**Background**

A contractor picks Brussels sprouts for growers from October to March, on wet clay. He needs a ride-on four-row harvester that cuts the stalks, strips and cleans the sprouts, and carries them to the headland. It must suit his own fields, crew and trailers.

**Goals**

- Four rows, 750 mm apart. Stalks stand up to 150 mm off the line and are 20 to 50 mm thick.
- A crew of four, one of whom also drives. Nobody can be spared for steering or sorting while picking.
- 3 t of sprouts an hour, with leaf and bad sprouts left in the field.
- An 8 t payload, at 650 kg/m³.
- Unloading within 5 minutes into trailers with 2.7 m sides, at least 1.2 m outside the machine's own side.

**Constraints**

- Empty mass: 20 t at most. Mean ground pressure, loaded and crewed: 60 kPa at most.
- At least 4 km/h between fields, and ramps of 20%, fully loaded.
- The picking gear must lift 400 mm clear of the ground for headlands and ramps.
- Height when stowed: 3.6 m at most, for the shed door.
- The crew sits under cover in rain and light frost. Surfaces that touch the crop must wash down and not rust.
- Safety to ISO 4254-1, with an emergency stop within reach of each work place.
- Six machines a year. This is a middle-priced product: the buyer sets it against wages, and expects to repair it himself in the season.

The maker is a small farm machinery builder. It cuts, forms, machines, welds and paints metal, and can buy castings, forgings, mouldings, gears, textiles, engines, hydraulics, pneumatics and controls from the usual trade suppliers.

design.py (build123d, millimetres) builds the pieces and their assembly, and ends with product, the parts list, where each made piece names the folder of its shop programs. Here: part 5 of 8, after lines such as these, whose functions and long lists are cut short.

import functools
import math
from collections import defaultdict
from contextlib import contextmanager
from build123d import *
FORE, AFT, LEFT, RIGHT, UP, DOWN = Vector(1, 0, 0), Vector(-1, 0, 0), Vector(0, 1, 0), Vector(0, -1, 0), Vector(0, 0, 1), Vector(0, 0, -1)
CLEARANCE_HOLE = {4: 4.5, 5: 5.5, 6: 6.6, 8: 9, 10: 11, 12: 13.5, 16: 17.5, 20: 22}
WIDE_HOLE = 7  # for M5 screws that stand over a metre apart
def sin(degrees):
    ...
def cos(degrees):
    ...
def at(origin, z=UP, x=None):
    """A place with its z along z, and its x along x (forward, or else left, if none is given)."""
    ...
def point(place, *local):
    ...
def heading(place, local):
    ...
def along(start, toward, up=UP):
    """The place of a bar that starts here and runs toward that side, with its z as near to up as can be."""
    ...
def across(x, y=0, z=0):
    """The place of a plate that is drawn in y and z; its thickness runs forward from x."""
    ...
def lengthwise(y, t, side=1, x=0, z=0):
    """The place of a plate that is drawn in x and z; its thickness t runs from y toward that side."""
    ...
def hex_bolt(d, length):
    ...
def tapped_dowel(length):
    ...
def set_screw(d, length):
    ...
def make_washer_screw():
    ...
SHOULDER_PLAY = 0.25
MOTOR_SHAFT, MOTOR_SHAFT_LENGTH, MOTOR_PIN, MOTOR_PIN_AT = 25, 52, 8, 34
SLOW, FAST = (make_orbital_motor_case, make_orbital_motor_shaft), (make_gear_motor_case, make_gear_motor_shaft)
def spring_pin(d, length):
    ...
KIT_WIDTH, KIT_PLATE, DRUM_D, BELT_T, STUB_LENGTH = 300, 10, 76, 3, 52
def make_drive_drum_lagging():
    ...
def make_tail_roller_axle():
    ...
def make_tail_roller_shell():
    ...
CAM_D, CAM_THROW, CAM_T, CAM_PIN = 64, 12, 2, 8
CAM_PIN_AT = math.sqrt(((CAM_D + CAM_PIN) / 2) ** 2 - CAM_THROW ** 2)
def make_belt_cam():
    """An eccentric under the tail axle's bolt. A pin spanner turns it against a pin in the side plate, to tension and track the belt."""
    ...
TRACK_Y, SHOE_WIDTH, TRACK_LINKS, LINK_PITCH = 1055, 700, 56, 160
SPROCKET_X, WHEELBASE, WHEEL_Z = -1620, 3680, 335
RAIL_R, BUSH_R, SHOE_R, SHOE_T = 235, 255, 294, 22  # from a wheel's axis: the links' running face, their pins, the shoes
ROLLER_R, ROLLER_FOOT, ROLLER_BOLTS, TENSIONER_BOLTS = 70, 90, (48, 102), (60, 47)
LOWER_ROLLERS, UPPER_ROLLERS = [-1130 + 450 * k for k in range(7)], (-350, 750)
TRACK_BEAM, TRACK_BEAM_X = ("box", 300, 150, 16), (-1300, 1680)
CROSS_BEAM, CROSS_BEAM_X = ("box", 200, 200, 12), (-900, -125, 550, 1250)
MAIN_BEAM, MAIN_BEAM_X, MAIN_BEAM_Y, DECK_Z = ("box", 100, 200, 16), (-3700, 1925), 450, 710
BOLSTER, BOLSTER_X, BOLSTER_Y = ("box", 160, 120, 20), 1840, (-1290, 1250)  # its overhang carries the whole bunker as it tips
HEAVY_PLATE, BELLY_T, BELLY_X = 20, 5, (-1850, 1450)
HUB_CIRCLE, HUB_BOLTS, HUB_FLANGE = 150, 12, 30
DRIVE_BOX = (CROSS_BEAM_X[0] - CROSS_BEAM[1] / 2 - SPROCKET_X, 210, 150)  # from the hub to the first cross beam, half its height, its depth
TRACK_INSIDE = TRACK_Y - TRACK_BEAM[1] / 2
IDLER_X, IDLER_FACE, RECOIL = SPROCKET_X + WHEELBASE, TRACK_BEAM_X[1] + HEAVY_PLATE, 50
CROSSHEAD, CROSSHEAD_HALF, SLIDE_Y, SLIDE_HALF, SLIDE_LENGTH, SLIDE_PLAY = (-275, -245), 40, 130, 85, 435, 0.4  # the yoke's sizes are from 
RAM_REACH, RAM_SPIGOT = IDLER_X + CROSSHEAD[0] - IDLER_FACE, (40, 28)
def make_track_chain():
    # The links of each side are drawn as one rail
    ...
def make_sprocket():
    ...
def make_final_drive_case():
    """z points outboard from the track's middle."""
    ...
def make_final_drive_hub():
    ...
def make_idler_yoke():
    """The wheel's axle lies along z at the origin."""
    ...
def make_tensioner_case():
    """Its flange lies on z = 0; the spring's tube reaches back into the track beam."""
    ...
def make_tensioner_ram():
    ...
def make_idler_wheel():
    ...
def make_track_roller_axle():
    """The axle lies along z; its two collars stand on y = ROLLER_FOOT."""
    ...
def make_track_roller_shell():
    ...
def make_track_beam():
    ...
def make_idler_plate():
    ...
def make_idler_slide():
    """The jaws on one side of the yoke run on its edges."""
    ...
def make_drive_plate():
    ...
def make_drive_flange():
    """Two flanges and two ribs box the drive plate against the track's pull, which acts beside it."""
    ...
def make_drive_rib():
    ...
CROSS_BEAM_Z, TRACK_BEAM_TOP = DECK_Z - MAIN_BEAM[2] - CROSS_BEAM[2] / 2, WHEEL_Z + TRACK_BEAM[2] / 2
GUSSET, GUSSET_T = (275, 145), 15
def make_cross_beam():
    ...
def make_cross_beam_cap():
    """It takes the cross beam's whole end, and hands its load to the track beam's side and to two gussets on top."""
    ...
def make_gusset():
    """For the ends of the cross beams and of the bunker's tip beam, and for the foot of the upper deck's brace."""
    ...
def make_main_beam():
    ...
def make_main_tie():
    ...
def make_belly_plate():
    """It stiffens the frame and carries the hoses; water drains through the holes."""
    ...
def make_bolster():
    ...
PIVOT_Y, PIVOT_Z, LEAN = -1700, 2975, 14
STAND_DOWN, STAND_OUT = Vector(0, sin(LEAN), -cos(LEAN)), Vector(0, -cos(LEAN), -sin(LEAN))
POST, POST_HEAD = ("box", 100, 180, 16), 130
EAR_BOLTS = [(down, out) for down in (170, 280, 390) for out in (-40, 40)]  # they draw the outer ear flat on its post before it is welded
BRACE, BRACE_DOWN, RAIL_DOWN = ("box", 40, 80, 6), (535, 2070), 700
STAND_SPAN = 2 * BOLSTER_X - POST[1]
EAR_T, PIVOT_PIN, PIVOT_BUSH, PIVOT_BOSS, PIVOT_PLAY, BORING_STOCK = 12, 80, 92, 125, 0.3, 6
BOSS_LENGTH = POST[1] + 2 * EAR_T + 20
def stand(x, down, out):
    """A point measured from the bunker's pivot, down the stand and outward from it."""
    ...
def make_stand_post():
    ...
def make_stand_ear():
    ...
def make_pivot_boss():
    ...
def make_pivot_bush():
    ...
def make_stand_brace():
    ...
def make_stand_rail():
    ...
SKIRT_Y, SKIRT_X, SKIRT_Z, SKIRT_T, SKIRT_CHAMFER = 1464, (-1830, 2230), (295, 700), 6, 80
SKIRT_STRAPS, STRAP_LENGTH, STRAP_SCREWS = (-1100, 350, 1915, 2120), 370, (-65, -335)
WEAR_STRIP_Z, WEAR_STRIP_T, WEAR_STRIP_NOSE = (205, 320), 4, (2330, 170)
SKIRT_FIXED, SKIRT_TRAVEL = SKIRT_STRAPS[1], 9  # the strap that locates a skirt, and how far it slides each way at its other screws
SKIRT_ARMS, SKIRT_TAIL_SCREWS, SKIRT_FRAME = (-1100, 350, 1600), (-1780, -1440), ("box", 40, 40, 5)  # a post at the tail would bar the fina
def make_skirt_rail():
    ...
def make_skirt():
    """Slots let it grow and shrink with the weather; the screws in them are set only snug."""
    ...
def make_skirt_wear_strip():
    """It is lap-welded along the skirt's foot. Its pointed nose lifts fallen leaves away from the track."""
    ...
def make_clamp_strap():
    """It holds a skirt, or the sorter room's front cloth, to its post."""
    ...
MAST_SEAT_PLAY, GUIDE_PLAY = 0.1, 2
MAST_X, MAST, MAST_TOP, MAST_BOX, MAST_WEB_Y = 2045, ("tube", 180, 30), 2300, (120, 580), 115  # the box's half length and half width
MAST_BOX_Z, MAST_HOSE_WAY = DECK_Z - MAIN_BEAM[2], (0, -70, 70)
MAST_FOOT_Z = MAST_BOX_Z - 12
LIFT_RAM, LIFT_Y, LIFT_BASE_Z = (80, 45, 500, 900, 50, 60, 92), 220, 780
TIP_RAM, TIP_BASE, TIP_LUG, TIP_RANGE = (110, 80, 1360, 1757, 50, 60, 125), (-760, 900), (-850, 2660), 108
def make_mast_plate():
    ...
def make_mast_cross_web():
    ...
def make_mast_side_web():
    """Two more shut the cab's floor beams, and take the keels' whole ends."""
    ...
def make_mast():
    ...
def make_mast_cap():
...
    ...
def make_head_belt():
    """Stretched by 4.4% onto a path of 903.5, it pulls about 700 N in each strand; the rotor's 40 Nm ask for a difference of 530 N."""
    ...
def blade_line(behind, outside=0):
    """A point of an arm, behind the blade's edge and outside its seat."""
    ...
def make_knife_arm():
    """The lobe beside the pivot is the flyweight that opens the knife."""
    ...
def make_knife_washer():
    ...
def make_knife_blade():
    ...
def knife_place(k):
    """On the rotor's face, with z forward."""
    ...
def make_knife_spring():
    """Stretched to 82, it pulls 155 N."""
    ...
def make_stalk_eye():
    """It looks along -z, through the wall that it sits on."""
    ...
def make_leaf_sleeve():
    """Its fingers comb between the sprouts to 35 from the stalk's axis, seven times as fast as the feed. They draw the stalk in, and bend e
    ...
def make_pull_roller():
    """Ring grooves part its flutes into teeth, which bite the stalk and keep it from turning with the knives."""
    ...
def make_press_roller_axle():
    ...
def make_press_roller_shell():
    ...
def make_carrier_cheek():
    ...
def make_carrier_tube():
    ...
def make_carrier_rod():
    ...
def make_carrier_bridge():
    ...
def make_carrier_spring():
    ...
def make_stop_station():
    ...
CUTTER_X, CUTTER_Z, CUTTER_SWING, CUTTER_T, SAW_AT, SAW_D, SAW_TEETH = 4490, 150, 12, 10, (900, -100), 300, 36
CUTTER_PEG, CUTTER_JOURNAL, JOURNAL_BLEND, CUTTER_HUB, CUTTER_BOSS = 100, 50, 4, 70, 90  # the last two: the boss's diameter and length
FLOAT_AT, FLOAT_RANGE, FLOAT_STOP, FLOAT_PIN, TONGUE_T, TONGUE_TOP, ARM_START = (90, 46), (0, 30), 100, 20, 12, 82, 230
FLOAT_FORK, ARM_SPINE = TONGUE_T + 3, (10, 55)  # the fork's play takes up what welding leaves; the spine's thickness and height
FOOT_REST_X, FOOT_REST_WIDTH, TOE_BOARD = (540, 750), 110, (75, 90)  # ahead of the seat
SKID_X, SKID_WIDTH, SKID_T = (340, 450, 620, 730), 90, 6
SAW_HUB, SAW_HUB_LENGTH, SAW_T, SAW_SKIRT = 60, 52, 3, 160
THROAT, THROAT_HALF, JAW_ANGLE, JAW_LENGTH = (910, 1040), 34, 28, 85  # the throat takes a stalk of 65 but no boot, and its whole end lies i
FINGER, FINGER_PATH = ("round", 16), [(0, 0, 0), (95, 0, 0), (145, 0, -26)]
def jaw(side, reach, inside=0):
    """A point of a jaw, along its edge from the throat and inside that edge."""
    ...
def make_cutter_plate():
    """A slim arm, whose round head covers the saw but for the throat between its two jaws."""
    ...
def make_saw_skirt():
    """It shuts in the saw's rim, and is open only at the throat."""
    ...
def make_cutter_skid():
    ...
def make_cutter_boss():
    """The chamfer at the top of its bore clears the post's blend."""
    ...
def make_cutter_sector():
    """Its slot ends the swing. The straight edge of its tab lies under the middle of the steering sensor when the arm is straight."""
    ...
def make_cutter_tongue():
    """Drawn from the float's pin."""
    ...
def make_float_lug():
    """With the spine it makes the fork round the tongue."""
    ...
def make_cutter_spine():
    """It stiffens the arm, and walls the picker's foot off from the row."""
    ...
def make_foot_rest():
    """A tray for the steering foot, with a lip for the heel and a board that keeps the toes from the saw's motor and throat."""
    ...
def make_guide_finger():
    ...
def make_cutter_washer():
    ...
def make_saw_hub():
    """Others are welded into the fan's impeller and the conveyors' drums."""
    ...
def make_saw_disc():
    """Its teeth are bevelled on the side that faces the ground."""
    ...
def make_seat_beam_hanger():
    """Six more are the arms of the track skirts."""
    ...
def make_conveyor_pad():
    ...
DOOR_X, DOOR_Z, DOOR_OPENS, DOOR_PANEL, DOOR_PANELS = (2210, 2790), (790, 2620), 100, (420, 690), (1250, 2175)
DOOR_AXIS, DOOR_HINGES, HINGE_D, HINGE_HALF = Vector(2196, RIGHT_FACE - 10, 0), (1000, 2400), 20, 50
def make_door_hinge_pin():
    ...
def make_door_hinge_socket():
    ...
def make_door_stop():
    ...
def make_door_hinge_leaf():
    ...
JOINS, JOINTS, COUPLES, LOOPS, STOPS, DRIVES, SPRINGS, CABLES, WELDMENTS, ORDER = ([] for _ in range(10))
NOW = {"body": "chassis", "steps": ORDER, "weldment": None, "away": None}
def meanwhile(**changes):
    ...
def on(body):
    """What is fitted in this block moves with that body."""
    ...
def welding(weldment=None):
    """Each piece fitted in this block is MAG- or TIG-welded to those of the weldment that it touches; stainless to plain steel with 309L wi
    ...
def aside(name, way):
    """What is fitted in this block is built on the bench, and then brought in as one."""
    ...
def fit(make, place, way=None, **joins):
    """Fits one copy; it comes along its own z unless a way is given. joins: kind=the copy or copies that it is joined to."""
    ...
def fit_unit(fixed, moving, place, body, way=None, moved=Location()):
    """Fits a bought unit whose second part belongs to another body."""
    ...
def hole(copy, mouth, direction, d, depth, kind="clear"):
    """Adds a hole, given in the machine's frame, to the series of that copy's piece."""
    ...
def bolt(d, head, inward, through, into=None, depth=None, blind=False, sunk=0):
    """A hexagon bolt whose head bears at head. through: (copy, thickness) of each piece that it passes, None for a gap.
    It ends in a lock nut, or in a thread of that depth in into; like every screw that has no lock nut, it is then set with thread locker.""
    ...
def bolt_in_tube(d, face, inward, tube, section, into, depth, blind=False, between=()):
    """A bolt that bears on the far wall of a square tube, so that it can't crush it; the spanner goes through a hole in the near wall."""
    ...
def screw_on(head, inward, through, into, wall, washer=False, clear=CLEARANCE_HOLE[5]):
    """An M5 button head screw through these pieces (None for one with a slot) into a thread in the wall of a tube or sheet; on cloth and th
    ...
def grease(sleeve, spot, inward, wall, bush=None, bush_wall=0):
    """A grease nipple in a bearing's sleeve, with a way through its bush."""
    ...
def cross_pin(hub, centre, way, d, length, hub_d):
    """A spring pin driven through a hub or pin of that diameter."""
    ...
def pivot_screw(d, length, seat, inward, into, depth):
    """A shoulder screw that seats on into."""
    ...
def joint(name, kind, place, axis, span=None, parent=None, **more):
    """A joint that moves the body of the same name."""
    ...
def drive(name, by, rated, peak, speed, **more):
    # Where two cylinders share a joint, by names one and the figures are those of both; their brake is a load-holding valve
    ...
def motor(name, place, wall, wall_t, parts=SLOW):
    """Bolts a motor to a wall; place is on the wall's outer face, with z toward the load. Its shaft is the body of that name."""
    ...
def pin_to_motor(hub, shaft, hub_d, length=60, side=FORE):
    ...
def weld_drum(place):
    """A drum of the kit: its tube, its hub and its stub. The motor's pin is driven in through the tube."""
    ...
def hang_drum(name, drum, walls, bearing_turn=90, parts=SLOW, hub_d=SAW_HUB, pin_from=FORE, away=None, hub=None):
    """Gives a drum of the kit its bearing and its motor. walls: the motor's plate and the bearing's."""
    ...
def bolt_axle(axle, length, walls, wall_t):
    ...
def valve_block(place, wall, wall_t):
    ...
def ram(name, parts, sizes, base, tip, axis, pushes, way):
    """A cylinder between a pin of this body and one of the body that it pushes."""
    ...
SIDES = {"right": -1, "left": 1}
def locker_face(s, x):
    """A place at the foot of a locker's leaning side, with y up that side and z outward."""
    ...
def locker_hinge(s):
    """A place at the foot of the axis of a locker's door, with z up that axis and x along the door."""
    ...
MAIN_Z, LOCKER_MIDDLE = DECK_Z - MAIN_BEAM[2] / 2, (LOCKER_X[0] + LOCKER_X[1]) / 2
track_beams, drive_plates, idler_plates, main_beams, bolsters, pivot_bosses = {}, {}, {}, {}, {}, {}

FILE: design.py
with welding():
    for s in (-1, 1):
        main_beams[s] = fit(make_main_beam, Pos(MAIN_BEAM_X[0], s * MAIN_BEAM_Y, MAIN_Z))
        if s < 0:
            fit(make_mast_cross_web, across(MAST_X - MAST_BOX[0], 0, MAST_BOX_Z + HEAVY_PLATE))
    mast_plates = [fit(make_mast_plate, Pos(MAST_X, 0, z), way) for z, way in ((MAST_BOX_Z, DOWN), (DECK_Z - HEAVY_PLATE, UP))]
    for s in (-1, 1):
        for side in (-1, 1):
            fit(make_mast_side_web, lengthwise(s * MAIN_BEAM_Y + side * MAST_WEB_Y, HEAVY_PLATE, -side, MAST_X, MAST_BOX_Z + HEAVY_PLATE), FORE * 250)
    fit(make_mast_cross_web, across(MAST_X + MAST_BOX[0] - HEAVY_PLATE, 0, MAST_BOX_Z + HEAVY_PLATE))
    for s in (-1, 1):
        for seat in mast_plates:
            hole(seat, point(seat.place, 0, s * MAIN_BEAM_Y), UP, MAST[1] + MAST_SEAT_PLAY, HEAVY_PLATE, "hone")
        fit(make_mast, along((MAST_X, s * MAIN_BEAM_Y, MAST_FOOT_Z), UP, AFT), UP * 250)
        fit(make_mast_cap, Pos(MAST_X, s * MAIN_BEAM_Y, MAST_TOP))
    for x in CROSS_BEAM_X:
        fit(make_cross_beam, along((x, HEAVY_PLATE - TRACK_INSIDE, CROSS_BEAM_Z), LEFT), DOWN)
        for s in (-1, 1):
            fit(make_cross_beam_cap, lengthwise(s * TRACK_INSIDE, HEAVY_PLATE, -s, x), LEFT * s)
    fit(make_belly_plate, Pos(0, 0, MAIN_Z - MAIN_BEAM[2] / 2 + 40 - BELLY_T), UP * 300)
    for s in (-1, 1):
        track_beams[s] = fit(make_track_beam, Pos(TRACK_BEAM_X[0], s * TRACK_Y, WHEEL_Z), LEFT * s)
        drive_plates[s] = fit(make_drive_plate, at((SPROCKET_X, s * TRACK_INSIDE, WHEEL_Z), LEFT * -s), AFT)
        inside = Vector(SPROCKET_X, s * (TRACK_INSIDE - HEAVY_PLATE), WHEEL_Z)
        for x in (TRACK_BEAM_X[0] - SPROCKET_X, DRIVE_BOX[0] - HEAVY_PLATE):
            fit(make_drive_rib, at(inside + FORE * (x + HEAVY_PLATE * (s > 0)), AFT * s, RIGHT * s), AFT)
        for up in (-1, 1):
            fit(make_drive_flange, at(inside + UP * (up * (DRIVE_BOX[1] - HEAVY_PLATE / 2) + s * HEAVY_PLATE / 2), DOWN * s, FORE), UP * up)
        for x in (middle + u * (CROSS_BEAM[1] - HEAVY_PLATE) / 2 for middle in CROSS_BEAM_X for u in (-1, 1)):
            fit(make_gusset, at((x - s * GUSSET_T / 2, s * TRACK_INSIDE, TRACK_BEAM_TOP), FORE * s, LEFT * s), UP)
        idler_plates[s] = fit(make_idler_plate, at((TRACK_BEAM_X[1], s * TRACK_Y, WHEEL_Z), FORE))
        for side in (-1, 1):
            fit(make_idler_slide, lengthwise(s * TRACK_Y + side * SLIDE_Y, HEAVY_PLATE, side, IDLER_FACE, WHEEL_Z), FORE)
    for s in (-1, 1):
        bolsters[s] = fit(make_bolster, along((s * BOLSTER_X, BOLSTER_Y[0], DECK_Z + BOLSTER[2] / 2), LEFT))
        post = fit(make_stand_post, along(stand(s * BOLSTER_X, POST_HEAD, 0), STAND_DOWN, STAND_OUT), UP)
        ears = {side: fit(make_stand_ear, at(stand(s * BOLSTER_X + side * POST[1] / 2, 0, 0), FORE * side, STAND_DOWN)) for side in (-1, 1)}
        for spot in EAR_BOLTS:
            bolt(12, point(ears[s].place, *spot, EAR_T), AFT * s, [(ears[s], EAR_T)], post, POST[3])
        pivot_bosses[s] = fit(make_pivot_boss, at(stand(s * (BOLSTER_X - BOSS_LENGTH / 2), 0, 0), FORE * s, UP))
    fit(make_stand_rail, along(stand(-STAND_SPAN / 2, RAIL_DOWN, -25), FORE, -STAND_DOWN), STAND_OUT)
    for s, out in ((-1, 15), (1, 55)):
        top, foot = stand(s * STAND_SPAN / 2, BRACE_DOWN[0], out), stand(-s * STAND_SPAN / 2, BRACE_DOWN[1], out)
        fit(make_stand_brace, along(top, foot - top, STAND_DOWN), STAND_OUT)

    lift_feet, tip_feet = {}, {}
    for s in (-1, 1):
        for side in (-1, 1):
            lift_feet[s, side] = fit(make_cylinder_foot_lug, lengthwise(s * LIFT_Y + side * (LIFT_RAM[5] + 1) / 2, HEAVY_PLATE, side, MAST_X, LIFT_BASE_Z), UP)
            tip_feet[s, side] = fit(make_cylinder_foot_lug, across(s * BOLSTER_X + side * (TIP_RAM[5] + 1 + HEAVY_PLATE) / 2 - HEAVY_PLATE / 2, *TIP_BASE), UP)
    cooler_tie = fit(make_main_tie, along((MAIN_BEAM_X[0] + MAIN_BEAM[1] / 2, MAIN_BEAM[1] / 2 - MAIN_BEAM_Y, MAIN_Z), LEFT), AFT)
    engine_brackets, decks, skirt_posts, skirt_rails, locker_posts, locker_fronts, locker_stops, strut_feet = [], {}, {}, {}, {}, {}, {}, {}
    for s in (-1, 1):
        out = LEFT * s
        engine_brackets += [fit(make_engine_bracket, at((x, s * HOOD_Y, BRACKET_Z - HEAVY_PLATE), UP, AFT * s)) for x in ENGINE_FEET]
        for x in (LOCKER_X[0] + 30, LOCKER_X[1] - 170):
            fit(make_deck_outrigger, along((x, s * (MAIN_BEAM_Y + MAIN_BEAM[1] / 2), DECK_Z - 50), out), out)
        fit(make_deck_side_edge, Pos(LOCKER_X[0], s * (LOCKER_LOW_Y - DECK_EDGE[1] / 2), DECK_Z - DECK_EDGE[2] / 2), out)
        decks[s] = fit(make_deck_plate, at((0, 0, DECK_Z + DECK_T * (s < 0)), UP * s), UP)
        slant = Vector(DECK_TAIL[0] - LOCKER_X[0], s * (DECK_TAIL[1] - LOCKER_LOW_Y)).normalized()
        edge = along(Vector(LOCKER_X[0], s * (LOCKER_LOW_Y - 4), DECK_Z - DECK_EDGE[2] / 2) + slant * 3, slant)
        fit(make_deck_slant_edge, edge, DOWN)
        if s < 0:
            fit(make_deck_step, edge * Pos(350, 0, -DECK_EDGE[2] / 2), DOWN)
        for x in (LOCKER_X[0], LOCKER_X[1] - SHEET_T):
            locker_fronts[s] = fit(make_locker_end, at((x + SHEET_T * (s < 0), s * HOOD_Y, DECK_TOP), FORE * s, out), UP)
        lean = Vector(0, s * sin(LEAN), cos(LEAN))
        for x in (LOCKER_X[0] + SHEET_T + LOCKER_POST[1] / 2, LOCKER_X[1] - SHEET_T - LOCKER_POST[1] / 2):
            locker_posts.setdefault(s, []).append(fit(make_locker_post, along(point(locker_face(s, x), 0, 12, -LOCKER_POST[2] / 2), lean, out), out))
        for z in LOCKER_HINGES:
            fit(make_door_hinge_pin, locker_hinge(s) * Pos(0, 0, z), out)
        locker_stops[s] = fit(make_door_stop, at(point(locker_hinge(s), 0, 0, LOCKER_LATCH_AT - s * KIT_PLATE / 2), lean * s, AFT), out)
        strut_feet[s] = fit(make_tapped_lug, lengthwise(s * HOOD_Y, HEAVY_PLATE, -s, *STRUT_FOOT) * Rot(0, 0, -90), -out)
        for x in SKIRT_ARMS:
            fit(make_seat_beam_hanger, along((x + SKIRT_FRAME[1], s * (TRACK_Y + TRACK_BEAM[1] / 2), WHEEL_Z), out), out)
        skirt_post = lambda x: fit(make_hood_post, along((x, s * (SKIRT_Y - SKIRT_FRAME[1] / 2), SKIRT_Z[1] - SKIRT_FRAME[2]), DOWN, FORE), out)
        skirt_posts |= {(s, x): skirt_post(x) for x in SKIRT_ARMS}
        skirt_rails[s] = fit(make_skirt_rail, Pos(SKIRT_X[0], s * (SKIRT_Y - SKIRT_FRAME[1] / 2), SKIRT_Z[1] - SKIRT_FRAME[2] / 2))
        skirt_posts |= {(s, x): skirt_post(x) for x in SKIRT_STRAPS if x not in SKIRT_ARMS}
    for x in (LOCKER_X[0] + SHEET_T + DECK_EDGE[1] / 2, LOCKER_X[1] - SHEET_T - DECK_EDGE[1] / 2):
        fit(make_deck_slant_edge, along((x, -SLANT_EDGE_LENGTH / 2, UPPER_DECK_Z - DECK_EDGE[2] / 2), LEFT), UP)
    # A post and a diagonal over the left main beam hold the upper deck and its tanks fore and aft; the lockers' ends hold it sideways
    brace_y = HOOD_Y + STILE[1]
    brace = along((BAY_POST_X, brace_y + LOCKER_POST[2] / 2, UPPER_DECK_Z - BAY_BRACE_DROP), (sin(BAY_BRACE_LEAN), 0, -cos(BAY_BRACE_LEAN)), LEFT)
    fit(make_ladder_stile, along((BAY_POST_X, brace_y - STILE[1] / 2, DECK_TOP), UP, AFT), RIGHT)
    fit(make_gusset, at((LOCKER_X[1] - SHEET_T, brace_y, DECK_TOP), RIGHT, UP), AFT)
    fit(make_locker_post, brace, LEFT)
    hood_lugs = {s: fit(make_tapped_lug, lengthwise(s * HOOD_HINGE_Y, HEAVY_PLATE, -s, *HOOD_HINGE), AFT) for s in (-1, 1)}
    upper_deck = fit(make_upper_deck, Pos(0, 0, UPPER_DECK_Z))
    for s in (-1, 1):
        fit(make_deck_side_edge, Pos(LOCKER_MIDDLE - DECK_EDGE_LENGTH / 2, s * (LOCKER_HIGH_Y - 37), UPPER_DECK_Z - DECK_EDGE[2] / 2), LEFT * s)
    for y in LADDER_Y:
        fit(make_ladder_stile, along((LADDER_X + STILE[2] / 2, y, DECK_TOP), UP, AFT))
    for k in range(4):
        fit(make_ladder_rung, along((LADDER_X + RUNG[1] / 2, LADDER_Y[0] + STILE[1] / 2, DECK_TOP + 50 + k * RUNG_PITCH), LEFT), AFT)
    fit(make_outer_handrail, Pos(RAIL_X[0], RAIL_FOOT_Y, UPPER_DECK_TOP))
    fit(make_rear_handrail, Pos(RAIL_X[0], RAIL_INNER_Y, UPPER_DECK_TOP), AFT)
    fit(make_side_knee_rail, Pos(RAIL_X[0] + HANDRAIL[1] / 2, rail_y(MID_RAIL_Z), MID_RAIL_Z), RIGHT)
    fit(make_rear_knee_rail, along((RAIL_X[0], RAIL_INNER_Y - HANDRAIL[1] / 2, MID_RAIL_Z), RIGHT), AFT)
    side_step = fit(make_side_step, across(RAIL_X[0] + HANDRAIL[1] / 2, SIDE_STEP_Y, SIDE_STEP_Z), UP)
    HOOP_X, HOOP_Y = CABINET_X[0] - 80, (CABINET_Y[0] + 75, CABINET_Y[1] - 75)
    for y in HOOP_Y:
        fit(make_ladder_hoop, Pos(HOOP_X, y, UPPER_DECK_TOP))
    for k in (1, 2, 3):
        fit(make_hoop_rung, along((HOOP_X, HOOP_Y[0] + HANDRAIL[1] / 2, UPPER_DECK_TOP + 280 * k), LEFT), AFT)
    fit(make_hoop_step, Pos(HOOP_X, HOOP_Y[0] + HANDRAIL[1] / 2, UPPER_DECK_TOP + CABINET_HEIGHT + 84))

# ------------------------------------------------------------------------ Running gear
for s in (-1, 1):
    bush = fit(make_pivot_bush, pivot_bosses[s].place, AFT * s, press=pivot_bosses[s])
    grease(pivot_bosses[s], stand(s * BOLSTER_X, 0, 0) + UP * (PIVOT_BOSS / 2), DOWN, (PIVOT_BOSS - PIVOT_BUSH) / 2, bush, (PIVOT_BUSH - PIVOT_PIN) / 2)
    hole(pivot_bosses[s], pivot_bosses[s].place.position, FORE * s, PIVOT_BUSH, BOSS_LENGTH, "hone")
for side, s in SIDES.items():
    out, y = LEFT * s, s * TRACK_Y
    for k, (x, way) in enumerate([*((x, DOWN) for x in LOWER_ROLLERS), *((x, UP) for x in UPPER_ROLLERS)], 1):
        centre = Vector(x, y, WHEEL_Z) + way * (RAIL_R - ROLLER_R)
        place = at(centre, LEFT * way.Z)
        axle, _ = fit_unit(make_track_roller_axle, make_track_roller_shell, place, joint(f"{side} roller {k}", "hinge", centre, LEFT), way)
        for u, v in ((-1, -1), (-1, 1), (1, -1), (1, 1)):
            bolt(16, point(place, u * ROLLER_BOLTS[0], ROLLER_FOOT - 25, v * ROLLER_BOLTS[1]), -way, [(axle, 25)], track_beams[s], TRACK_BEAM[3])
    idler_at, sprocket_at = Vector(IDLER_X, y, WHEEL_Z), Vector(SPROCKET_X, y, WHEEL_Z)
    recoil = joint(f"{side} recoil", "slide", idler_at, FORE, (-RECOIL, 0), holds_by="load")  # a stone in the track pushes the idler back
    tensioner, pusher = fit_unit(make_tensioner_case, make_tensioner_ram, across(IDLER_FACE, y, WHEEL_Z), recoil, FORE * 560)
    for u, v in ((-1, -1), (-1, 1), (1, -1), (1, 1)):
        bolt(16, point(tensioner.place, u * TENSIONER_BOLTS[0], v * TENSIONER_BOLTS[1], HEAVY_PLATE), AFT, [(tensioner, HEAVY_PLATE)], idler_plates[s], HEAVY_PLATE)
    STOPS.extend({"joint": recoil, "at": end, "between": [pusher, tensioner]} for end in (-RECOIL, 0))
    with on(recoil):
        yoke, idler = fit_unit(make_idler_yoke, make_idler_wheel, at(idler_at, LEFT), joint(f"{side} idler", "hinge", idler_at, LEFT), FORE * 400)
        centre = idler_at + FORE * (CROSSHEAD[0] + 12)
        hole(pusher, centre + UP * (RAM_SPIGOT[0] / 2), DOWN, 8, RAM_SPIGOT[0], "drill")
        JOINS.append([cross_pin(yoke, centre, UP, 8, 60, 2 * CROSSHEAD_HALF), pusher, "press"])
    case, hub = fit_unit(make_final_drive_case, make_final_drive_hub, at(sprocket_at, out), joint(f"{side} track", "hinge", sprocket_at, LEFT))
    circle = [sprocket_at + Vector(cos(a), 0, sin(a)) * HUB_CIRCLE for a in range(0, 360, 360 // HUB_BOLTS)]
    for p in circle:
        bolt(16, p - out * (TRACK_BEAM[1] / 2 + HEAVY_PLATE), out, [(drive_plates[s], HEAVY_PLATE)], case, HUB_FLANGE, sunk=290)
    with on(f"{side} track"):
        sprocket = fit(make_sprocket, at(sprocket_at, RIGHT), out)
        for p in circle:
            bolt(16, p + out * HEAVY_PLATE, -out, [(sprocket, 2 * HEAVY_PLATE)], hub, HUB_FLANGE)
    track = fit(make_track_chain, at(sprocket_at, RIGHT), "wound")  # laid round its wheels and closed with its master pin
    COUPLES.append({"follows": f"{side} idler", "drive": f"{side} track", "between": [idler, sprocket], "belt": track})
    drive(f"{side} track", [case, hub], 20000, 25000, 310, brake=True)

    with aside(f"{side} skirt", out):
        skirt = fit(make_skirt, lengthwise(s * SKIRT_Y, SKIRT_T, s), out)
        fit(make_skirt_wear_strip, lengthwise(s * (SKIRT_Y + SKIRT_T), WEAR_STRIP_T, s), out, weld=skirt)
    for x in SKIRT_STRAPS:
        strap = fit(make_clamp_strap, lengthwise(s * (SKIRT_Y + SKIRT_T), 3, s, x, SKIRT_Z[1]), out)
        for z in STRAP_SCREWS:
            screw_on((x, s * (SKIRT_Y + SKIRT_T + 3), SKIRT_Z[1] + z), -out, [(strap, 3), (skirt if x == SKIRT_FIXED else None, SKIRT_T)], skirt_posts[s, x], SKIRT_FRAME[3], clear=WIDE_HOLE)
    for x in SKIRT_TAIL_SCREWS:
        screw_on((x, s * (SKIRT_Y + SKIRT_T), SKIRT_Z[1] - SKIRT_FRAME[2] / 2), -out, [(None, SKIRT_T)], skirt_rails[s], SKIRT_FRAME[3])

# ------------------------------------------------------------------------ Engine, hydraulics and supply
def stand_on(make, place, floor, floor_t, ears, way=UP, foot_t=6):
    """Bolts a unit down through its ears."""
    unit = fit(make, place, way)
    for x, y in ears:
        bolt(10, point(place, x, y, foot_t), DOWN, [(unit, foot_t), (floor, floor_t)])
    return unit


def turn_latch(name, place, wall, wall_t, between=()):
    """Screws on a latch whose tongue lies along x. Gives its lever."""
    base, lever = fit_unit(make_latch_base, make_latch_lever, place, name, heading(place, UP) * 20)
    joint(name, "hinge", place.position, heading(place, UP), (0, LATCH_TURN), holds_by=[base, lever])
    for y in LATCH_SCREWS:
        screw_on(point(place, 0, y, SHEET_T), heading(place, DOWN), [(base, SHEET_T), *between], wall, wall_t)
    STOPS.extend({"joint": name, "at": angle, "between": [lever, base]} for angle in (0, LATCH_TURN))
    return lever


def stop_station(place, wall, wall_t):
    station = fit(make_stop_station, place)
    for u in (-42, 42):
        screw_on(point(place, u, 0, 4), heading(place, DOWN), [(station, 4)], wall, wall_t)


mounts = [fit(make_engine_mount, Pos(point(bracket.place, 0, HOOD_Y - ENGINE_FOOT_Y, HEAVY_PLATE))) for bracket in engine_brackets]
for make, y, ear in ((make_oil_filter, 620, 95), (make_battery_pack, 960, 250), (make_valve_bank, -660, 220), (make_compressor, -990, 220)):
    s = 1 if y > 0 else -1
    stand_on(make, Pos(LOCKER_MIDDLE, y, DECK_TOP), decks[s], DECK_T, [(-ear, 0), (ear, 0)], LEFT * s * (1600 - abs(y)))

with aside("power pack", [UP * 145, AFT * 1800]):
    engine = fit(make_engine, Pos(ENGINE_X[1], 0, CRANK_Z))
    for place in SHIELDS:
        shield = fit(make_exhaust_shield, engine.place * place, LEFT * 250)
        for z in SHIELD_STUDS:
            bolt(8, point(shield.place, SHIELD_REACH + SHIELD_T, 0, z), RIGHT, [(shield, SHIELD_T)], engine, 20, blind=True)
    gearbox = fit(make_pump_drive, engine.place, FORE)
    for out in (Vector(0, cos(angle), sin(angle)) for angle in range(15, 360, 360 // BELL_BOLTS)):
        with meanwhile(away=out * 150):
            bolt(10, point(engine.place, BELL_FLANGE, 0) + out * (BELL_CIRCLE / 2), AFT, [(gearbox, BELL_FLANGE)], engine, 22, blind=True)
    for make, (_, spacing, d, t), s, up in ((make_travel_pump, SAE_C, -1, -1), (make_travel_pump, SAE_C, 1, -1), (make_conveyor_pump, SAE_B, -1, 1), (make_pump_stack, SAE_B, 1, 1)):
        pump = fit(make, Pos(PUMP_X, s * PUMP_PAD[0], CRANK_Z + up * PUMP_PAD[1]), FORE)
        for u in (-1, 1):
            with meanwhile(away=UP * up * 200):
                bolt(d, point(pump.place, t, u * spacing / 2), AFT, [(pump, t)], gearbox, 2 * d, blind=True)
for mount in mounts:
    fit(make_engine_mount, at(point(mount.place, 0, 0, -HEAVY_PLATE), DOWN))
    rebound = fit(make_rebound_plate, mount.place * Pos(0, 0, MOUNT_HEIGHT - MOUNT_STACK - REBOUND_T), DOWN)
    bolt(MOUNT_BOLT, point(mount.place, 0, 0, MOUNT_HEIGHT + ENGINE_FOOT_T), DOWN, [(engine, ENGINE_FOOT_T), (None, MOUNT_STACK)], rebound, REBOUND_T)
hose_clamp = fit(make_hose_clamp, Pos(HOSE_CLAMP_X, 0, 0), [LEFT * 5, DOWN * 450])
for z in HOSE_CLAMP_BOLTS:
    with meanwhile(away=DOWN * 300 + LEFT * 30):
        bolt(8, (HOSE_CLAMP_X, 6 - HOOD_Y, z), RIGHT, [(hose_clamp, 6)], main_beams[-1], MAIN_BEAM[3])
cooler = fit(make_cooler, Pos(MAIN_BEAM_X[0] + 45, 0, DECK_Z), AFT * 200)
for y in (-355, 355):
    bolt(10, (MAIN_BEAM_X[0] + 50, y, DECK_Z + 12), DOWN, [(cooler, 12)], cooler_tie, MAIN_BEAM[3])
hood_hinge = Vector(HOOD_HINGE[0], 0, HOOD_HINGE[1])
joint("hood", "hinge", hood_hinge, LEFT, (0, HOOD_OPENS), after={"hood latch": LATCH_TURN})
strut_end = lambda end, s, beside=0: Vector(end[0], s * (STRUT_Y + beside * (STRUT_EYE + SHOULDER_PLAY) / 2), end[1])
with aside("engine hood", [UP * 5, AFT * 80, UP * 1050]):
    with on("hood"), welding():
        fit(make_hood_top, at((LOCKER_X[0], HOOD_HALF - 2, HOOD_BOTTOM), RIGHT, FORE), LEFT)
        hood_sills, strut_heads = {}, {}
        for s in (-1, 1):
            fit(make_hood_side, lengthwise(s * HOOD_HALF, 2, -s, LOCKER_X[0], HOOD_BOTTOM), LEFT * s)
            hood_sills[s] = fit(make_hood_sill, Pos(0, s * (HOOD_HALF + HOOD_SILL_WIDTH / 2), DECK_TOP), LEFT * s)
            fit(make_hood_hinge_eye, lengthwise(s * (HOOD_HINGE_Y + 1), KIT_PLATE, s, *HOOD_HINGE), UP)
            strut_heads[s] = fit(make_tapped_lug, lengthwise(s * HOOD_Y, HEAVY_PLATE, -s, *STRUT_HEAD) * Rot(0, 0, 90), DOWN * 900)
    for side, s in SIDES.items():
        strut = ram(f"{side} hood", (make_gas_spring_tube, make_gas_spring_rod), GAS_STRUT, strut_end(STRUT_FOOT, s), strut_end(STRUT_HEAD, s), LEFT, "hood", DOWN * 950)
        with on("hood"), meanwhile(away=DOWN * 950):
            pivot_screw(HOOD_PIN, STRUT_EYE, strut_end(STRUT_HEAD, s, 1), LEFT * s, strut_heads[s], HEAVY_PLATE)
for s in (-1, 1):
    pivot_screw(HOOD_PIN, 12, hood_hinge + LEFT * s * HOOD_HINGE_Y, RIGHT * s, hood_lugs[s], HEAVY_PLATE)
    with meanwhile(away=DOWN * 200):
        pivot_screw(HOOD_PIN, STRUT_EYE, strut_end(STRUT_FOOT, s, 1), LEFT * s, strut_feet[s], HEAVY_PLATE)
turn_latch("hood latch", at((HOOD_LATCH_X, -HOOD_HALF - HOOD_SILL_WIDTH - 12, DECK_TOP), UP, LEFT), main_beams[-1], MAIN_BEAM[3], [(decks[-1], DECK_T)])
STOPS.extend([{"joint": "hood", "at": 0, "between": [hood_sills[-1], decks[-1]]}, {"joint": "hood", "at": HOOD_OPENS, "between": strut}])
for name, y, make_base in (("oil", TANK_Y[0], make_oil_tank_base), ("fuel", TANK_Y[1], make_fuel_tank_base)):
    with aside(f"{name} tank", UP * 600), welding():
        base = fit(make_base, Pos(TANK_X[0], y, UPPER_DECK_TOP))
        foot = Vector(TANK_X[0], y, UPPER_DECK_TOP + DECK_T)
        fit(make_tank_shell, at(foot + LEFT * (TANK_WIDTH - TANK_T), RIGHT, FORE), UP)
        if name == "oil":
            fit(make_tank_baffle, lengthwise(BAFFLE_Y, SHEET_T, 1, foot.X, foot.Z), FORE * 450)
            fit(make_oil_gauge, at(foot + Vector(0, *GAUGE_AT), AFT, UP))
            for spot in (*OIL_SUCTIONS, OIL_RETURN):
                fit(hose_stub(SUCTION), at((*spot, UPPER_DECK_TOP), DOWN))
        else:
            for spot in SPARE_SOCKETS:
                fit(hose_stub(TANK_PORT[2]), Pos(foot + Vector(*spot, TANK_HEIGHT)))
        fit(make_tank_front, across(TANK_X[1] - TANK_T, y, foot.Z))
        fit(hose_stub(TANK_PORT[2]), across(TANK_X[1], y + TANK_PORT[0], foot.Z + TANK_PORT[1]))
        for inset in (TANK_T, TANK_WIDTH):
            fit(make_tank_end, at(foot + LEFT * inset, RIGHT, FORE), UP)
        fit(make_filler_cap, Pos(foot + Vector(110, TANK_WIDTH - TANK_T - 140, TANK_HEIGHT)))
        fit(make_tank_handle, Pos(foot + Vector(0, 85 if y < 0 else TANK_WIDTH - 40, 90)), AFT)
    for x, inset in ((TANK_X[0] - 18, 150), (TANK_X[1] + 18, TANK_WIDTH - 150)):
        with meanwhile(away=FORE * (LOCKER_MIDDLE - x) + DOWN * 200):
            bolt(10, (x, y + inset, UPPER_DECK_Z), UP, [(upper_deck, DECK_T), (base, DECK_T)])
cabinet = fit(make_cabinet, Pos(CABINET_X[0], CABINET_Y[0], UPPER_DECK_TOP), FORE * 500)
for x, y in ((CABINET_X[0] - 20, CABINET_Y[0] + 30), (CABINET_X[1] + 20, CABINET_Y[0] + 300)):
    with meanwhile(away=FORE * (LOCKER_MIDDLE - x)):
        bolt(10, (x, y, UPPER_DECK_Z), UP, [(upper_deck, DECK_T), (cabinet, 6)])
fit(make_deck_grommet, Pos(0, 0, UPPER_DECK_TOP), glue=upper_deck)
fit(make_grommet, across(LOCKER_X[1], -HOOD_Y - LOCKER_HOLE[0], DECK_TOP + LOCKER_HOLE[1]), glue=locker_fronts[-1])

DECK_STOP, LEVERS_AT = Vector(RAIL_X[1] - 55, -1400, SIDE_STEP_Z), Vector(RAIL_X[1] - 30, -1280, SIDE_STEP_Z)
stop_station(at(DECK_STOP, UP, LEFT), side_step, SHEET_T)
stand_on(make_lever_station, Pos(LEVERS_AT), side_step, SHEET_T, LEVER_EARS)
for side, s in SIDES.items():
    axis, name, rear_post = locker_hinge(s), f"{side} locker", locker_posts[s][0]
    up, out = heading(axis, UP), heading(locker_face(s, 0), UP)
    with on(name), aside(f"{name} door", [up * 35, out * 200]), welding():
        door = fit(make_locker_door, locker_face(s, sum(LOCKER_DOOR_X) / 2))
        for z in LOCKER_HINGES:
            fit(make_door_hinge_leaf, at(point(axis, HINGE_D / 2, 0, z + HINGE_HALF * (s < 0)) + out * (SHEET_T - HINGE_D / 2), out, AFT))
            fit(make_door_hinge_socket, axis * Pos(0, 0, z), FORE)
    latch = turn_latch(f"{name} latch", at(point(locker_face(s, LOCKER_LATCH_X), 0, LOCKER_LATCH_AT), out, FORE), rear_post, LOCKER_POST[3])
    joint(name, "hinge", axis.position, up * -s, (0, DOOR_OPENS), lifts_off=True, holds_by=[latch, door], after={latch.body: LATCH_TURN})
    STOPS.extend([{"joint": name, "at": 0, "between": [door, rear_post]}, {"joint": name, "at": DOOR_OPENS, "between": [door, locker_stops[s]]}])

# ------------------------------------------------------------------------ Conveyors
FORWARD_TURN = {}  # conveyor: the sense of its motor that carries the crop on


def conveyor(name, line, side, belt, motor_toward, speed, beds=True, fittings=(), mounts=(), mounted_toward=None, drum_plate=make_drum_plate):
    """Builds a conveyor of the kit; speed is the belt's. fittings: what else is welded between its sides, each with its place. mounts: points of its middle plane,
    beside which it has a tapped pad. Gives the sides and the drum's plates, the motor's first, and the pads."""
    base, length = conveyor_place(line), span(line)
    m = 1 if heading(base, UP).dot(motor_toward) > 0 else -1
    inward, carrying, FORWARD_TURN[name] = heading(base, DOWN * m), heading(base, LEFT), m
    wall = lambda s, t, x=0: base * Pos(x, 0, s * (KIT_WIDTH + t) / 2 - t / 2)
    with welding():
        walls = [fit(side, wall(m, SIDE_T), -inward)]
        if beds:
            count = (length - 2 * BED_START) // BED_LENGTH
            for k in range(count):
                fit(make_conveyor_bed, base * lengthways(BED_START + k * (length - 2 * BED_START - BED_LENGTH) / (count - 1), DRUM_D / 2 - 0.5), inward)
        else:
            for x in (130, length / 2, length - 130):
                fit(make_web_spacer, base * along((x, 0, -KIT_WIDTH / 2), UP, FORE), inward)
        walls.append(fit(side, wall(-m, SIDE_T), inward))
        plates = [fit(drum_plate, wall(s * m, KIT_PLATE, length), -inward * s) for s in (1, -1)]
        for make, place, way in fittings:
            fit(make, base * place, heading(base, way) * 350)
        pads = [fit(make_conveyor_pad, at(p + mounted_toward * SIDE_OUTSIDE, mounted_toward, heading(base, FORE))) for p in mounts]
    axis = at(point(base, length, 0, m * KIT_WIDTH / 2), inward, heading(base, FORE))
    with on(name), aside(f"{name} drum", -inward * 370):
        with welding():
            tube, hub, stub = weld_drum(axis)
        drum = fit(make_drive_drum_lagging, hub.place, inward * 360, glue=tube)
        hole(drum, point(axis, DRUM_D / 2, 0, MOTOR_PIN_AT - KIT_PLATE), heading(axis, AFT), CLEARANCE_HOLE[MOTOR_PIN], DRUM_D)
    drive(name, hang_drum(name, stub, plates, away=carrying * 250, hub=hub), 200, 300, round(math.degrees(speed / (DRUM_D / 2 + BELT_T)), -1))
    tail = joint(f"{name} tail", "hinge", base.position, inward)
    axle, shell = fit_unit(make_tail_roller_axle, make_tail_roller_shell, at(point(base, 0, 0, m * KIT_WIDTH / 2), inward, heading(base, FORE)), tail, heading(base, (sin(25), cos(25))) * 450)
    for cheek, z, way in zip(walls, (-SIDE_T, KIT_WIDTH + SIDE_T), (inward, -inward)):
        seat = at(point(axle.place, 0, 0, z), -way, heading(base, FORE))
        hole(cheek, point(seat, CAM_PIN_AT, 0), way, CAM_PIN, SIDE_T, "drill")
        fit(spring_pin(CAM_PIN, 16), seat * Pos(CAM_PIN_AT, 0, -SIDE_T), -way * 20, press=cheek)
        fit(make_belt_cam, seat, -way * 10)
        bolt(12, point(seat, 0, 0, CAM_T), way, [(None, CAM_T + SIDE_T)], axle, 30, blind=True)  # in a slot, and clamped once the cam is set
    COUPLES.append({"follows": tail, "drive": name, "between": [shell, drum], "belt": fit(belt, base, "wound")})  # threaded round its drums and laced
    return walls, plates, pads


def bolt_pad(pad, tube, section):
    """Bolts a conveyor's pad to the tube that it lies against."""
    bolt_in_tube(8, point(pad.place, 0, 0, PAD_T + section[1]), heading(pad.place, DOWN), tube, section, pad, PAD_T)


def lengthways(x, y):
    """In a conveyor: the place of a piece that is folded along the belt."""
    return at((x, y, 0), FORE, DOWN)


def elevator_fittings(line):
    return [(make_elevator_boot, Pos(0, 0, -KIT_WIDTH / 2), AFT), (make_elevator_hood, Pos(span(line), 0, -KIT_WIDTH / 2), FORE)]


# ------------------------------------------------------------------------ Picking unit
def picking_unit(n, base):
    """Builds unit n on the bench. Gives its two feet."""
    half, name = KIT_WIDTH / 2, f"unit {n}"
    here = lambda *p: point(base, *p)
    level = lambda x, z, t: base * Pos(x, 0, z - t)
    with welding():
        feet = [fit(make_unit_foot, level(UNIT_FEET[0], -UNIT_BELOW, KIT_PLATE))]
        right = fit(make_unit_side, base * lengthwise(-half, KIT_PLATE, -1), UP)
        feet.append(fit(make_unit_foot, level(UNIT_FEET[1], -UNIT_BELOW, KIT_PLATE), DOWN))
        head_plate = fit(make_head_plate, base * across(-HEAD_PLATE_T), LEFT)
        chopper_walls = [fit(make_chopper_top, level(CHOPPER_X, CHOPPER_TOP + KIT_PLATE, KIT_PLATE), LEFT), fit(make_chopper_bottom, level(CHOPPER_X, CHOPPER_TOP - KIT_WIDTH, KIT_PLATE), LEFT)]
        anvil_post = fit(make_anvil_post, base * lengthwise(ANVIL_Y - ANVIL_T, HEAVY_PLATE, -1), LEFT * 250)
        entry = fit(make_entry_plate, base * across(UNIT_ENDS[1] - ENTRY_T - 3), LEFT)
        left = fit(make_unit_side, base * lengthwise(half, KIT_PLATE, 1), LEFT)
        fit(make_entry_cone, entry.place * Pos(0, 0, ENTRY_T))
    fit(make_chopper_anvil, base * lengthwise(ANVIL_Y, ANVIL_T, -1), [LEFT * 110, AFT * 300])
    for s in (-1, 1):
        bolt(10, here(ANVIL_BOLT[0], ANVIL_Y, s * ANVIL_BOLT[1]), RIGHT, [(None, ANVIL_T)], anvil_post, HEAVY_PLATE)
    walls, axis, rotor_body = [left, right], base * across(0), f"{name} rotor"

    # Stripping head: springs pull the six knives shut. When the eye sees a stalk, the rotor speeds up to 900 rpm and the arms fly open;
    # a moment later it drops to 500 rpm, and the springs lay the blades on the stalk.
    with aside(f"{name} head", [FORE * 60, UP * 450]):
        housing = fit(make_head_housing, axis)
        inner_rings = []
        for z, way in ((0, AFT), (HOUSING_LENGTH - HEAD_BEARING[2], FORE)):
            outer, inner = fit_unit(make_head_bearing_outer_ring, make_head_bearing_inner_ring, axis * Pos(0, 0, z), rotor_body, way)
            JOINS.append([outer, housing, "glue"])  # retaining compound
            inner_rings.append(inner)
        joint(rotor_body, "hinge", base.position, FORE)
        with on(rotor_body):
            with aside(f"{name} spindle", FORE * 150), welding():
                fit(make_head_rotor, axis, press=inner_rings)
                rotor = fit(make_knife_disc, axis * Pos(0, 0, ROTOR_FACE - KNIFE_DISC_T))
            places = [axis * knife_place(k) for k in range(KNIVES)]
            stop_pins, posts = [], []
            for place in places:
                hole(rotor, point(place, *KNIFE_STOP), AFT, KNIFE_DOWEL, KNIFE_DISC_T, "ream")
                stop_pins.append(fit(tapped_dowel(35), place * Pos(*KNIFE_STOP, -13), FORE * 30, press=rotor))
            for k, place in enumerate(places):
                knife = joint(f"{name} knife {k + 1}", "hinge", place.position, AFT, (0, KNIFE_OPENS))
                fit(make_knife_washer, place, FORE * 40)
                with on(knife), aside(knife, FORE * 60):
                    arm = fit(make_knife_arm, place * Pos(0, 0, KNIFE_WASHER + 0.1))
                    hole(arm, point(arm.place, 0, 0, KNIFE_T), AFT, 10, KNIFE_T, "ream")
                    hole(arm, point(arm.place, *KNIFE_POST, KNIFE_T), AFT, KNIFE_DOWEL, KNIFE_T, "ream")
                    posts.append(fit(tapped_dowel(20), arm.place * Pos(*KNIFE_POST), press=arm))
                    blade = fit(make_knife_blade, arm.place * at(blade_line(0), (-sin(BLADE_ANGLE), cos(BLADE_ANGLE)), (-cos(BLADE_ANGLE), -sin(BLADE_ANGLE))))
                    for behind in BLADE_SCREWS:
                        screw_on(point(blade.place, behind, KNIFE_T / 2, BLADE_T), heading(blade.place, DOWN), [(blade, BLADE_T)], arm, KNIFE_T)
                pivot_screw(10, 12, place.position, AFT, rotor, KNIFE_DISC_T)
                STOPS.extend({"joint": knife, "at": angle, "between": [arm, stop_pins[k]]} for angle in (0, KNIFE_OPENS))
            for k, place in enumerate(places):
                start, end = point(place, *KNIFE_POST, KNIFE_SPRING_Z), point(places[(k + 1) % KNIVES], *KNIFE_STOP, KNIFE_SPRING_Z)
                spring = fit(make_knife_spring, at(start, FORE, end - start), FORE * 20)
                SPRINGS.append({"copy": spring, "from": [posts[k].body, tuple(start)], "to": [rotor_body, tuple(end)]})
            for pin, length in [*((post, 20) for post in posts), *((pin, 35) for pin in stop_pins)]:
                hole(pin, point(pin.place, 0, 0, length), AFT, 5, 9, "blind tap")
                with on(pin.body):
                    fit(make_washer_screw, pin.place * Pos(0, 0, length), FORE * 15)  # keeps the spring's eye on its pin
    for angle in (90, 210, 330):
        bolt(8, point(axis, 77 * cos(angle), 77 * sin(angle), -HEAD_PLATE_T), FORE, [(head_plate, HEAD_PLATE_T)], housing, 24, blind=True)
    with on(rotor_body):
        pulley = fit(make_rotor_pulley, axis, [AFT * 55, UP * 300])
        hole(pulley, point(axis, 0, ROTOR_PULLEY / 2, -34), DOWN, 8, (ROTOR_PULLEY - HEAD_BEARING[0]) / 2 + 1, "tap")
        fit(set_screw(8, 20), at(point(axis, 0, HEAD_BEARING[0] / 2 + 20, -34), UP), UP * 30)
    case, shaft = motor(f"{name} head motor", at(here(0, 0, HEAD_MOTOR_Z), AFT, LEFT), head_plate, HEAD_PLATE_T, FAST)
    with on(shaft.body):
        small = fit(make_motor_pulley, axis * Pos(0, HEAD_MOTOR_Z), AFT * 60)
    pin_to_motor(small, shaft, MOTOR_PULLEY)
    belt = fit(make_head_belt, at(here(sum(PULLEY_X) / 2, 0, 0), FORE, UP), "wound")  # stretched over the pulleys
    COUPLES.append({"follows": shaft.body, "drive": rotor_body, "between": [small, pulley], "belt": belt})
    drive(rotor_body, [case, shaft], 40, 100, 5400)

    # Leaf rollers: each has its own motor; the two are piped side by side, each through its flow valve, and turn against each other.
    for level_name, up in (("lower", -1), ("upper", 1)):
        place = at(here(LEAF_X, half, up * LEAF_Z), RIGHT, FORE)
        with on(f"{name} {level_name} leaf"), aside(f"{name} {level_name} leaf roller", UP * up * 200):
            with welding():
                tube, hub, stub = weld_drum(place)
            fit(make_leaf_sleeve, place * Pos(0, 0, half - SLEEVE_LENGTH / 2), RIGHT * 310, glue=tube)
        drive(tube.body, hang_drum(tube.body, stub, walls, 20, FAST, pin_from=AFT, hub=hub), 20, 55, 3000)

    # Pull rollers: the lower one is driven; four springs press the upper one's carrier onto the stalk.
    with on(f"{name} pull"):
        roller = fit(make_pull_roller, at(here(PULL_X, half, PULL_Z), RIGHT, FORE), LEFT * 360)
    drive(roller.body, hang_drum(roller.body, roller, walls, 0, hub_d=PULL_HUB, pin_from=AFT), 100, 300, 800)
    pivot = here(CARRIER_X, 0, CARRIER_Z)
    carrier = joint(f"{name} carrier", "hinge", pivot, RIGHT, (0, PULL_OPENS))
    with on(carrier), aside(carrier, UP * 200):
        with welding():
            fit(make_carrier_tube, along(pivot + LEFT * (half - 1), RIGHT))
            cheeks = [fit(make_carrier_cheek, Pos(pivot) * lengthwise(s * CARRIER_WIDTH / 2, CARRIER_T, s), LEFT * s) for s in (1, -1)]
            seat = fit(make_carrier_bridge, Pos(pivot + Vector(CARRIER_SPRING, 0, CARRIER_TOP)))
        place = at(here(PULL_X, CARRIER_WIDTH / 2, PRESS_Z), RIGHT, FORE)
        axle, _ = fit_unit(make_press_roller_axle, make_press_roller_shell, place, joint(f"{name} press roller", "hinge", place.position, RIGHT), FORE)
        bolt_axle(axle, CARRIER_WIDTH, cheeks, CARRIER_T)
        with on(feet[0].body):
            pins = [fit(make_carrier_rod, along(here(x, half, CARRIER_Z), RIGHT), LEFT * 310) for x in (CARRIER_X, CARRIER_X + CARRIER_STOP)]
    for pin in pins:
        for wall, s in zip(walls, (1, -1)):
            bolt(10, point(pin.place, half - s * KIT_OUTSIDE, 0), RIGHT * s, [(wall, KIT_PLATE)], pin, 22, blind=True)
    STOPS.extend({"joint": carrier, "at": angle, "between": [cheeks[0], pins[1]]} for angle in (0, PULL_OPENS))
    springs = [fit(make_carrier_spring, seat.place * Pos(0, y, CARRIER_SEAT_T)) for y in CARRIER_SPRING_Y]
    bridge = fit(make_spring_bridge, base * Pos(CARRIER_X + CARRIER_SPRING, 0, BRIDGE_Z))
    for wall, s in zip(walls, (1, -1)):
        bolt(10, point(bridge.place, 0, s * KIT_OUTSIDE, HEAVY_PLATE / 2 - 1), RIGHT * s, [(wall, KIT_PLATE)], bridge, 22, blind=True)
    for spring, y in zip(springs, CARRIER_SPRING_Y):
        SPRINGS.append({"copy": spring, "from": [carrier, tuple(spring.place.position)], "to": [NOW["body"], tuple(point(spring.place, 0, 0, CARRIER_SPRING_LENGTH))]})
        hole(bridge, point(bridge.place, 0, y, HEAVY_PLATE), DOWN, 12, HEAVY_PLATE, "tap")
        fit(hex_bolt(12, 110), bridge.place * Pos(0, y, HEAVY_PLATE), UP * 115)  # guides the spring

    # Chopper: an upright rotor with two bolted blades, against the anvil.
    place = at(here(CHOPPER_X, 0, CHOPPER_TOP), DOWN, LEFT)
    with on(f"{name} chopper"), aside(f"{name} chopper rotor", AFT * 250):
        with welding():
            tube, hub, stub = weld_drum(place)
            seats = [place * Rot(0, 0, turn) * at((0, CHOPPER_HOLDER[1] / 2, CHOPPER_TOP), RIGHT, FORE) for turn in (90, 270)]
            holders = [fit(make_chopper_blade_holder, seat, heading(seat, FORE)) for seat in seats]
        for holder in holders:
            blade = fit(make_chopper_blade, holder.place * Pos(0, 0, -CHOPPER_BLADE[2]), heading(holder.place, DOWN))
            for y in CHOPPER_BOLTS[1]:
                bolt(8, point(blade.place, CHOPPER_BOLTS[0], y), heading(blade.place, UP), [(blade, CHOPPER_BLADE[2])], holder, CHOPPER_HOLDER[1])
    drive(tube.body, hang_drum(tube.body, stub, chopper_walls, 0, FAST, hub=hub), 50, 55, 6000)

    # Guards: only the entry and the underside stay open.
    guard = fit(make_chopper_guard, at(here(0, half - 1, 0), RIGHT, FORE), AFT * 80)
    for s in (-1, 1):
        screw_on(here(UNIT_ENDS[0] + 23, s * 110, CHOPPER_TOP + KIT_PLATE + SHEET_T), DOWN, [(guard, SHEET_T)], chopper_walls[0], KIT_PLATE)
    with aside(f"{name} puller guard", UP * 150), welding():
        guard = fit(make_puller_guard, base * Pos(0, 0, UNIT_ABOVE))
        fit(make_belt_guard, guard.place * Pos(0, 0, GUARD_T))
        fit(make_belt_guard_lid, guard.place * Pos(0, 0, GUARD_T + BELT_GUARD[3]))
    for s in (-1, 1):
        screw_on(point(bridge.place, 0, s * 108, HEAVY_PLATE + GUARD_T), DOWN, [(guard, GUARD_T)], bridge, HEAVY_PLATE)
    guard = fit(make_knife_guard, base * across(2), FORE * 400)
    for wall, s in zip(walls, (1, -1)):
        for x in (40, UNIT_ENDS[1] - 35):
            screw_on(here(x, s * (KIT_OUTSIDE + GUARD_T), UNIT_ABOVE - 20), RIGHT * s, [(guard, GUARD_T)], wall, KIT_PLATE)

    valve_block(at(here(UNIT_VALVE[0], KIT_OUTSIDE, UNIT_VALVE[1]), LEFT), left, KIT_PLATE)
    eye = fit(make_stalk_eye, at(here(STALK_EYE_X, KIT_OUTSIDE, 0), LEFT, UP))
    for s in (-1, 1):
        screw_on(point(eye.place, s * 28, 0, 4), RIGHT, [(eye, 4)], left, KIT_PLATE)
    stop_station(at(point(entry.place, 0, STATION_Z, ENTRY_T), FORE, LEFT), entry, ENTRY_T)
    return feet

# ------------------------------------------------------------------------ Cutter arm
def cutter_arm(n, post, peg):
    base = Pos(CUTTER_X, ROWS[n - 1], CUTTER_Z)
    hinge = base * Pos(FLOAT_AT[0], 0, FLOAT_AT[1])
    swing = joint(f"cutter {n}", "hinge", base.position, UP, (-CUTTER_SWING, CUTTER_SWING))  # it swings freely; the picker's foot steers it
    with on(swing), aside(swing, DOWN * 130):
        with welding():
            sector = fit(make_cutter_sector, base)
            sleeve = fit(make_cutter_boss, base)
            tongue = fit(make_cutter_tongue, hinge * lengthwise(-TONGUE_T / 2, TONGUE_T), FORE)
        grease(sleeve, point(base, -CUTTER_HUB / 2, 0, CUTTER_BOSS / 2), FORE, (CUTTER_HUB - CUTTER_JOURNAL) / 2)
        arm = joint(f"float {n}", "hinge", hinge.position, RIGHT, FLOAT_RANGE, holds_by="load")  # the ground lifts it off its stop
        with on(arm):
            with aside(arm, FORE * 200):
                with welding():
                    deck = fit(make_cutter_plate, base)
                    fit(make_cutter_spine, base * lengthwise(FLOAT_FORK / 2, ARM_SPINE[0]), UP)
                    lug = fit(make_float_lug, base * lengthwise(-FLOAT_FORK / 2, HEAVY_PLATE, -1), UP)
                    fit(make_foot_rest, base * lengthwise(FLOAT_FORK / 2, FOOT_REST_WIDTH, -1, 0, CUTTER_T), UP)
                    fit(make_saw_skirt, base * Pos(*SAW_AT, -SAW_HUB_LENGTH - 2 - SAW_T), DOWN)
                    fit(make_cutter_skid, base * lengthwise(0, SKID_WIDTH, -1), DOWN)
                    for side in (-1, 1):
                        fit(make_guide_finger, base * Pos(*jaw(side, 0, 12), CUTTER_T + FINGER[1] / 2) * Rot(0, 0, side * JAW_ANGLE), UP)
                case, shaft = motor(f"saw {n}", base * at((*SAW_AT, CUTTER_T), DOWN, LEFT), deck, CUTTER_T, FAST)
                with on(shaft.body):
                    hub = fit(make_saw_hub, shaft.place * Pos(0, 0, CUTTER_T + 2))
                    pin_to_motor(hub, shaft, SAW_HUB)
                    disc = fit(make_saw_disc, hub.place * Pos(0, 0, SAW_HUB_LENGTH))
                    for angle in (30, 150, 270):
                        bolt(8, point(disc.place, 21.5 * cos(angle), 21.5 * sin(angle), SAW_T), UP, [(disc, SAW_T)], hub, 18, blind=True)
            _, stop = (pivot_screw(FLOAT_PIN, 25, point(hinge, x, -FLOAT_FORK / 2), RIGHT, lug, HEAVY_PLATE) for x in (0, FLOAT_STOP))
    drive(shaft.body, [case, shaft], 15, 55, 12000)
    fit(make_cutter_washer, base * Pos(0, 0, -5), DOWN * 30)
    cross_pin(post, point(base, 0, 0, -9), FORE, 8, 60, CUTTER_JOURNAL)
    STOPS.extend({"joint": swing, "at": angle, "between": [sector, peg]} for angle in (-CUTTER_SWING, CUTTER_SWING))
    STOPS.extend({"joint": arm, "at": angle, "between": [stop, tongue]} for angle in FLOAT_RANGE)
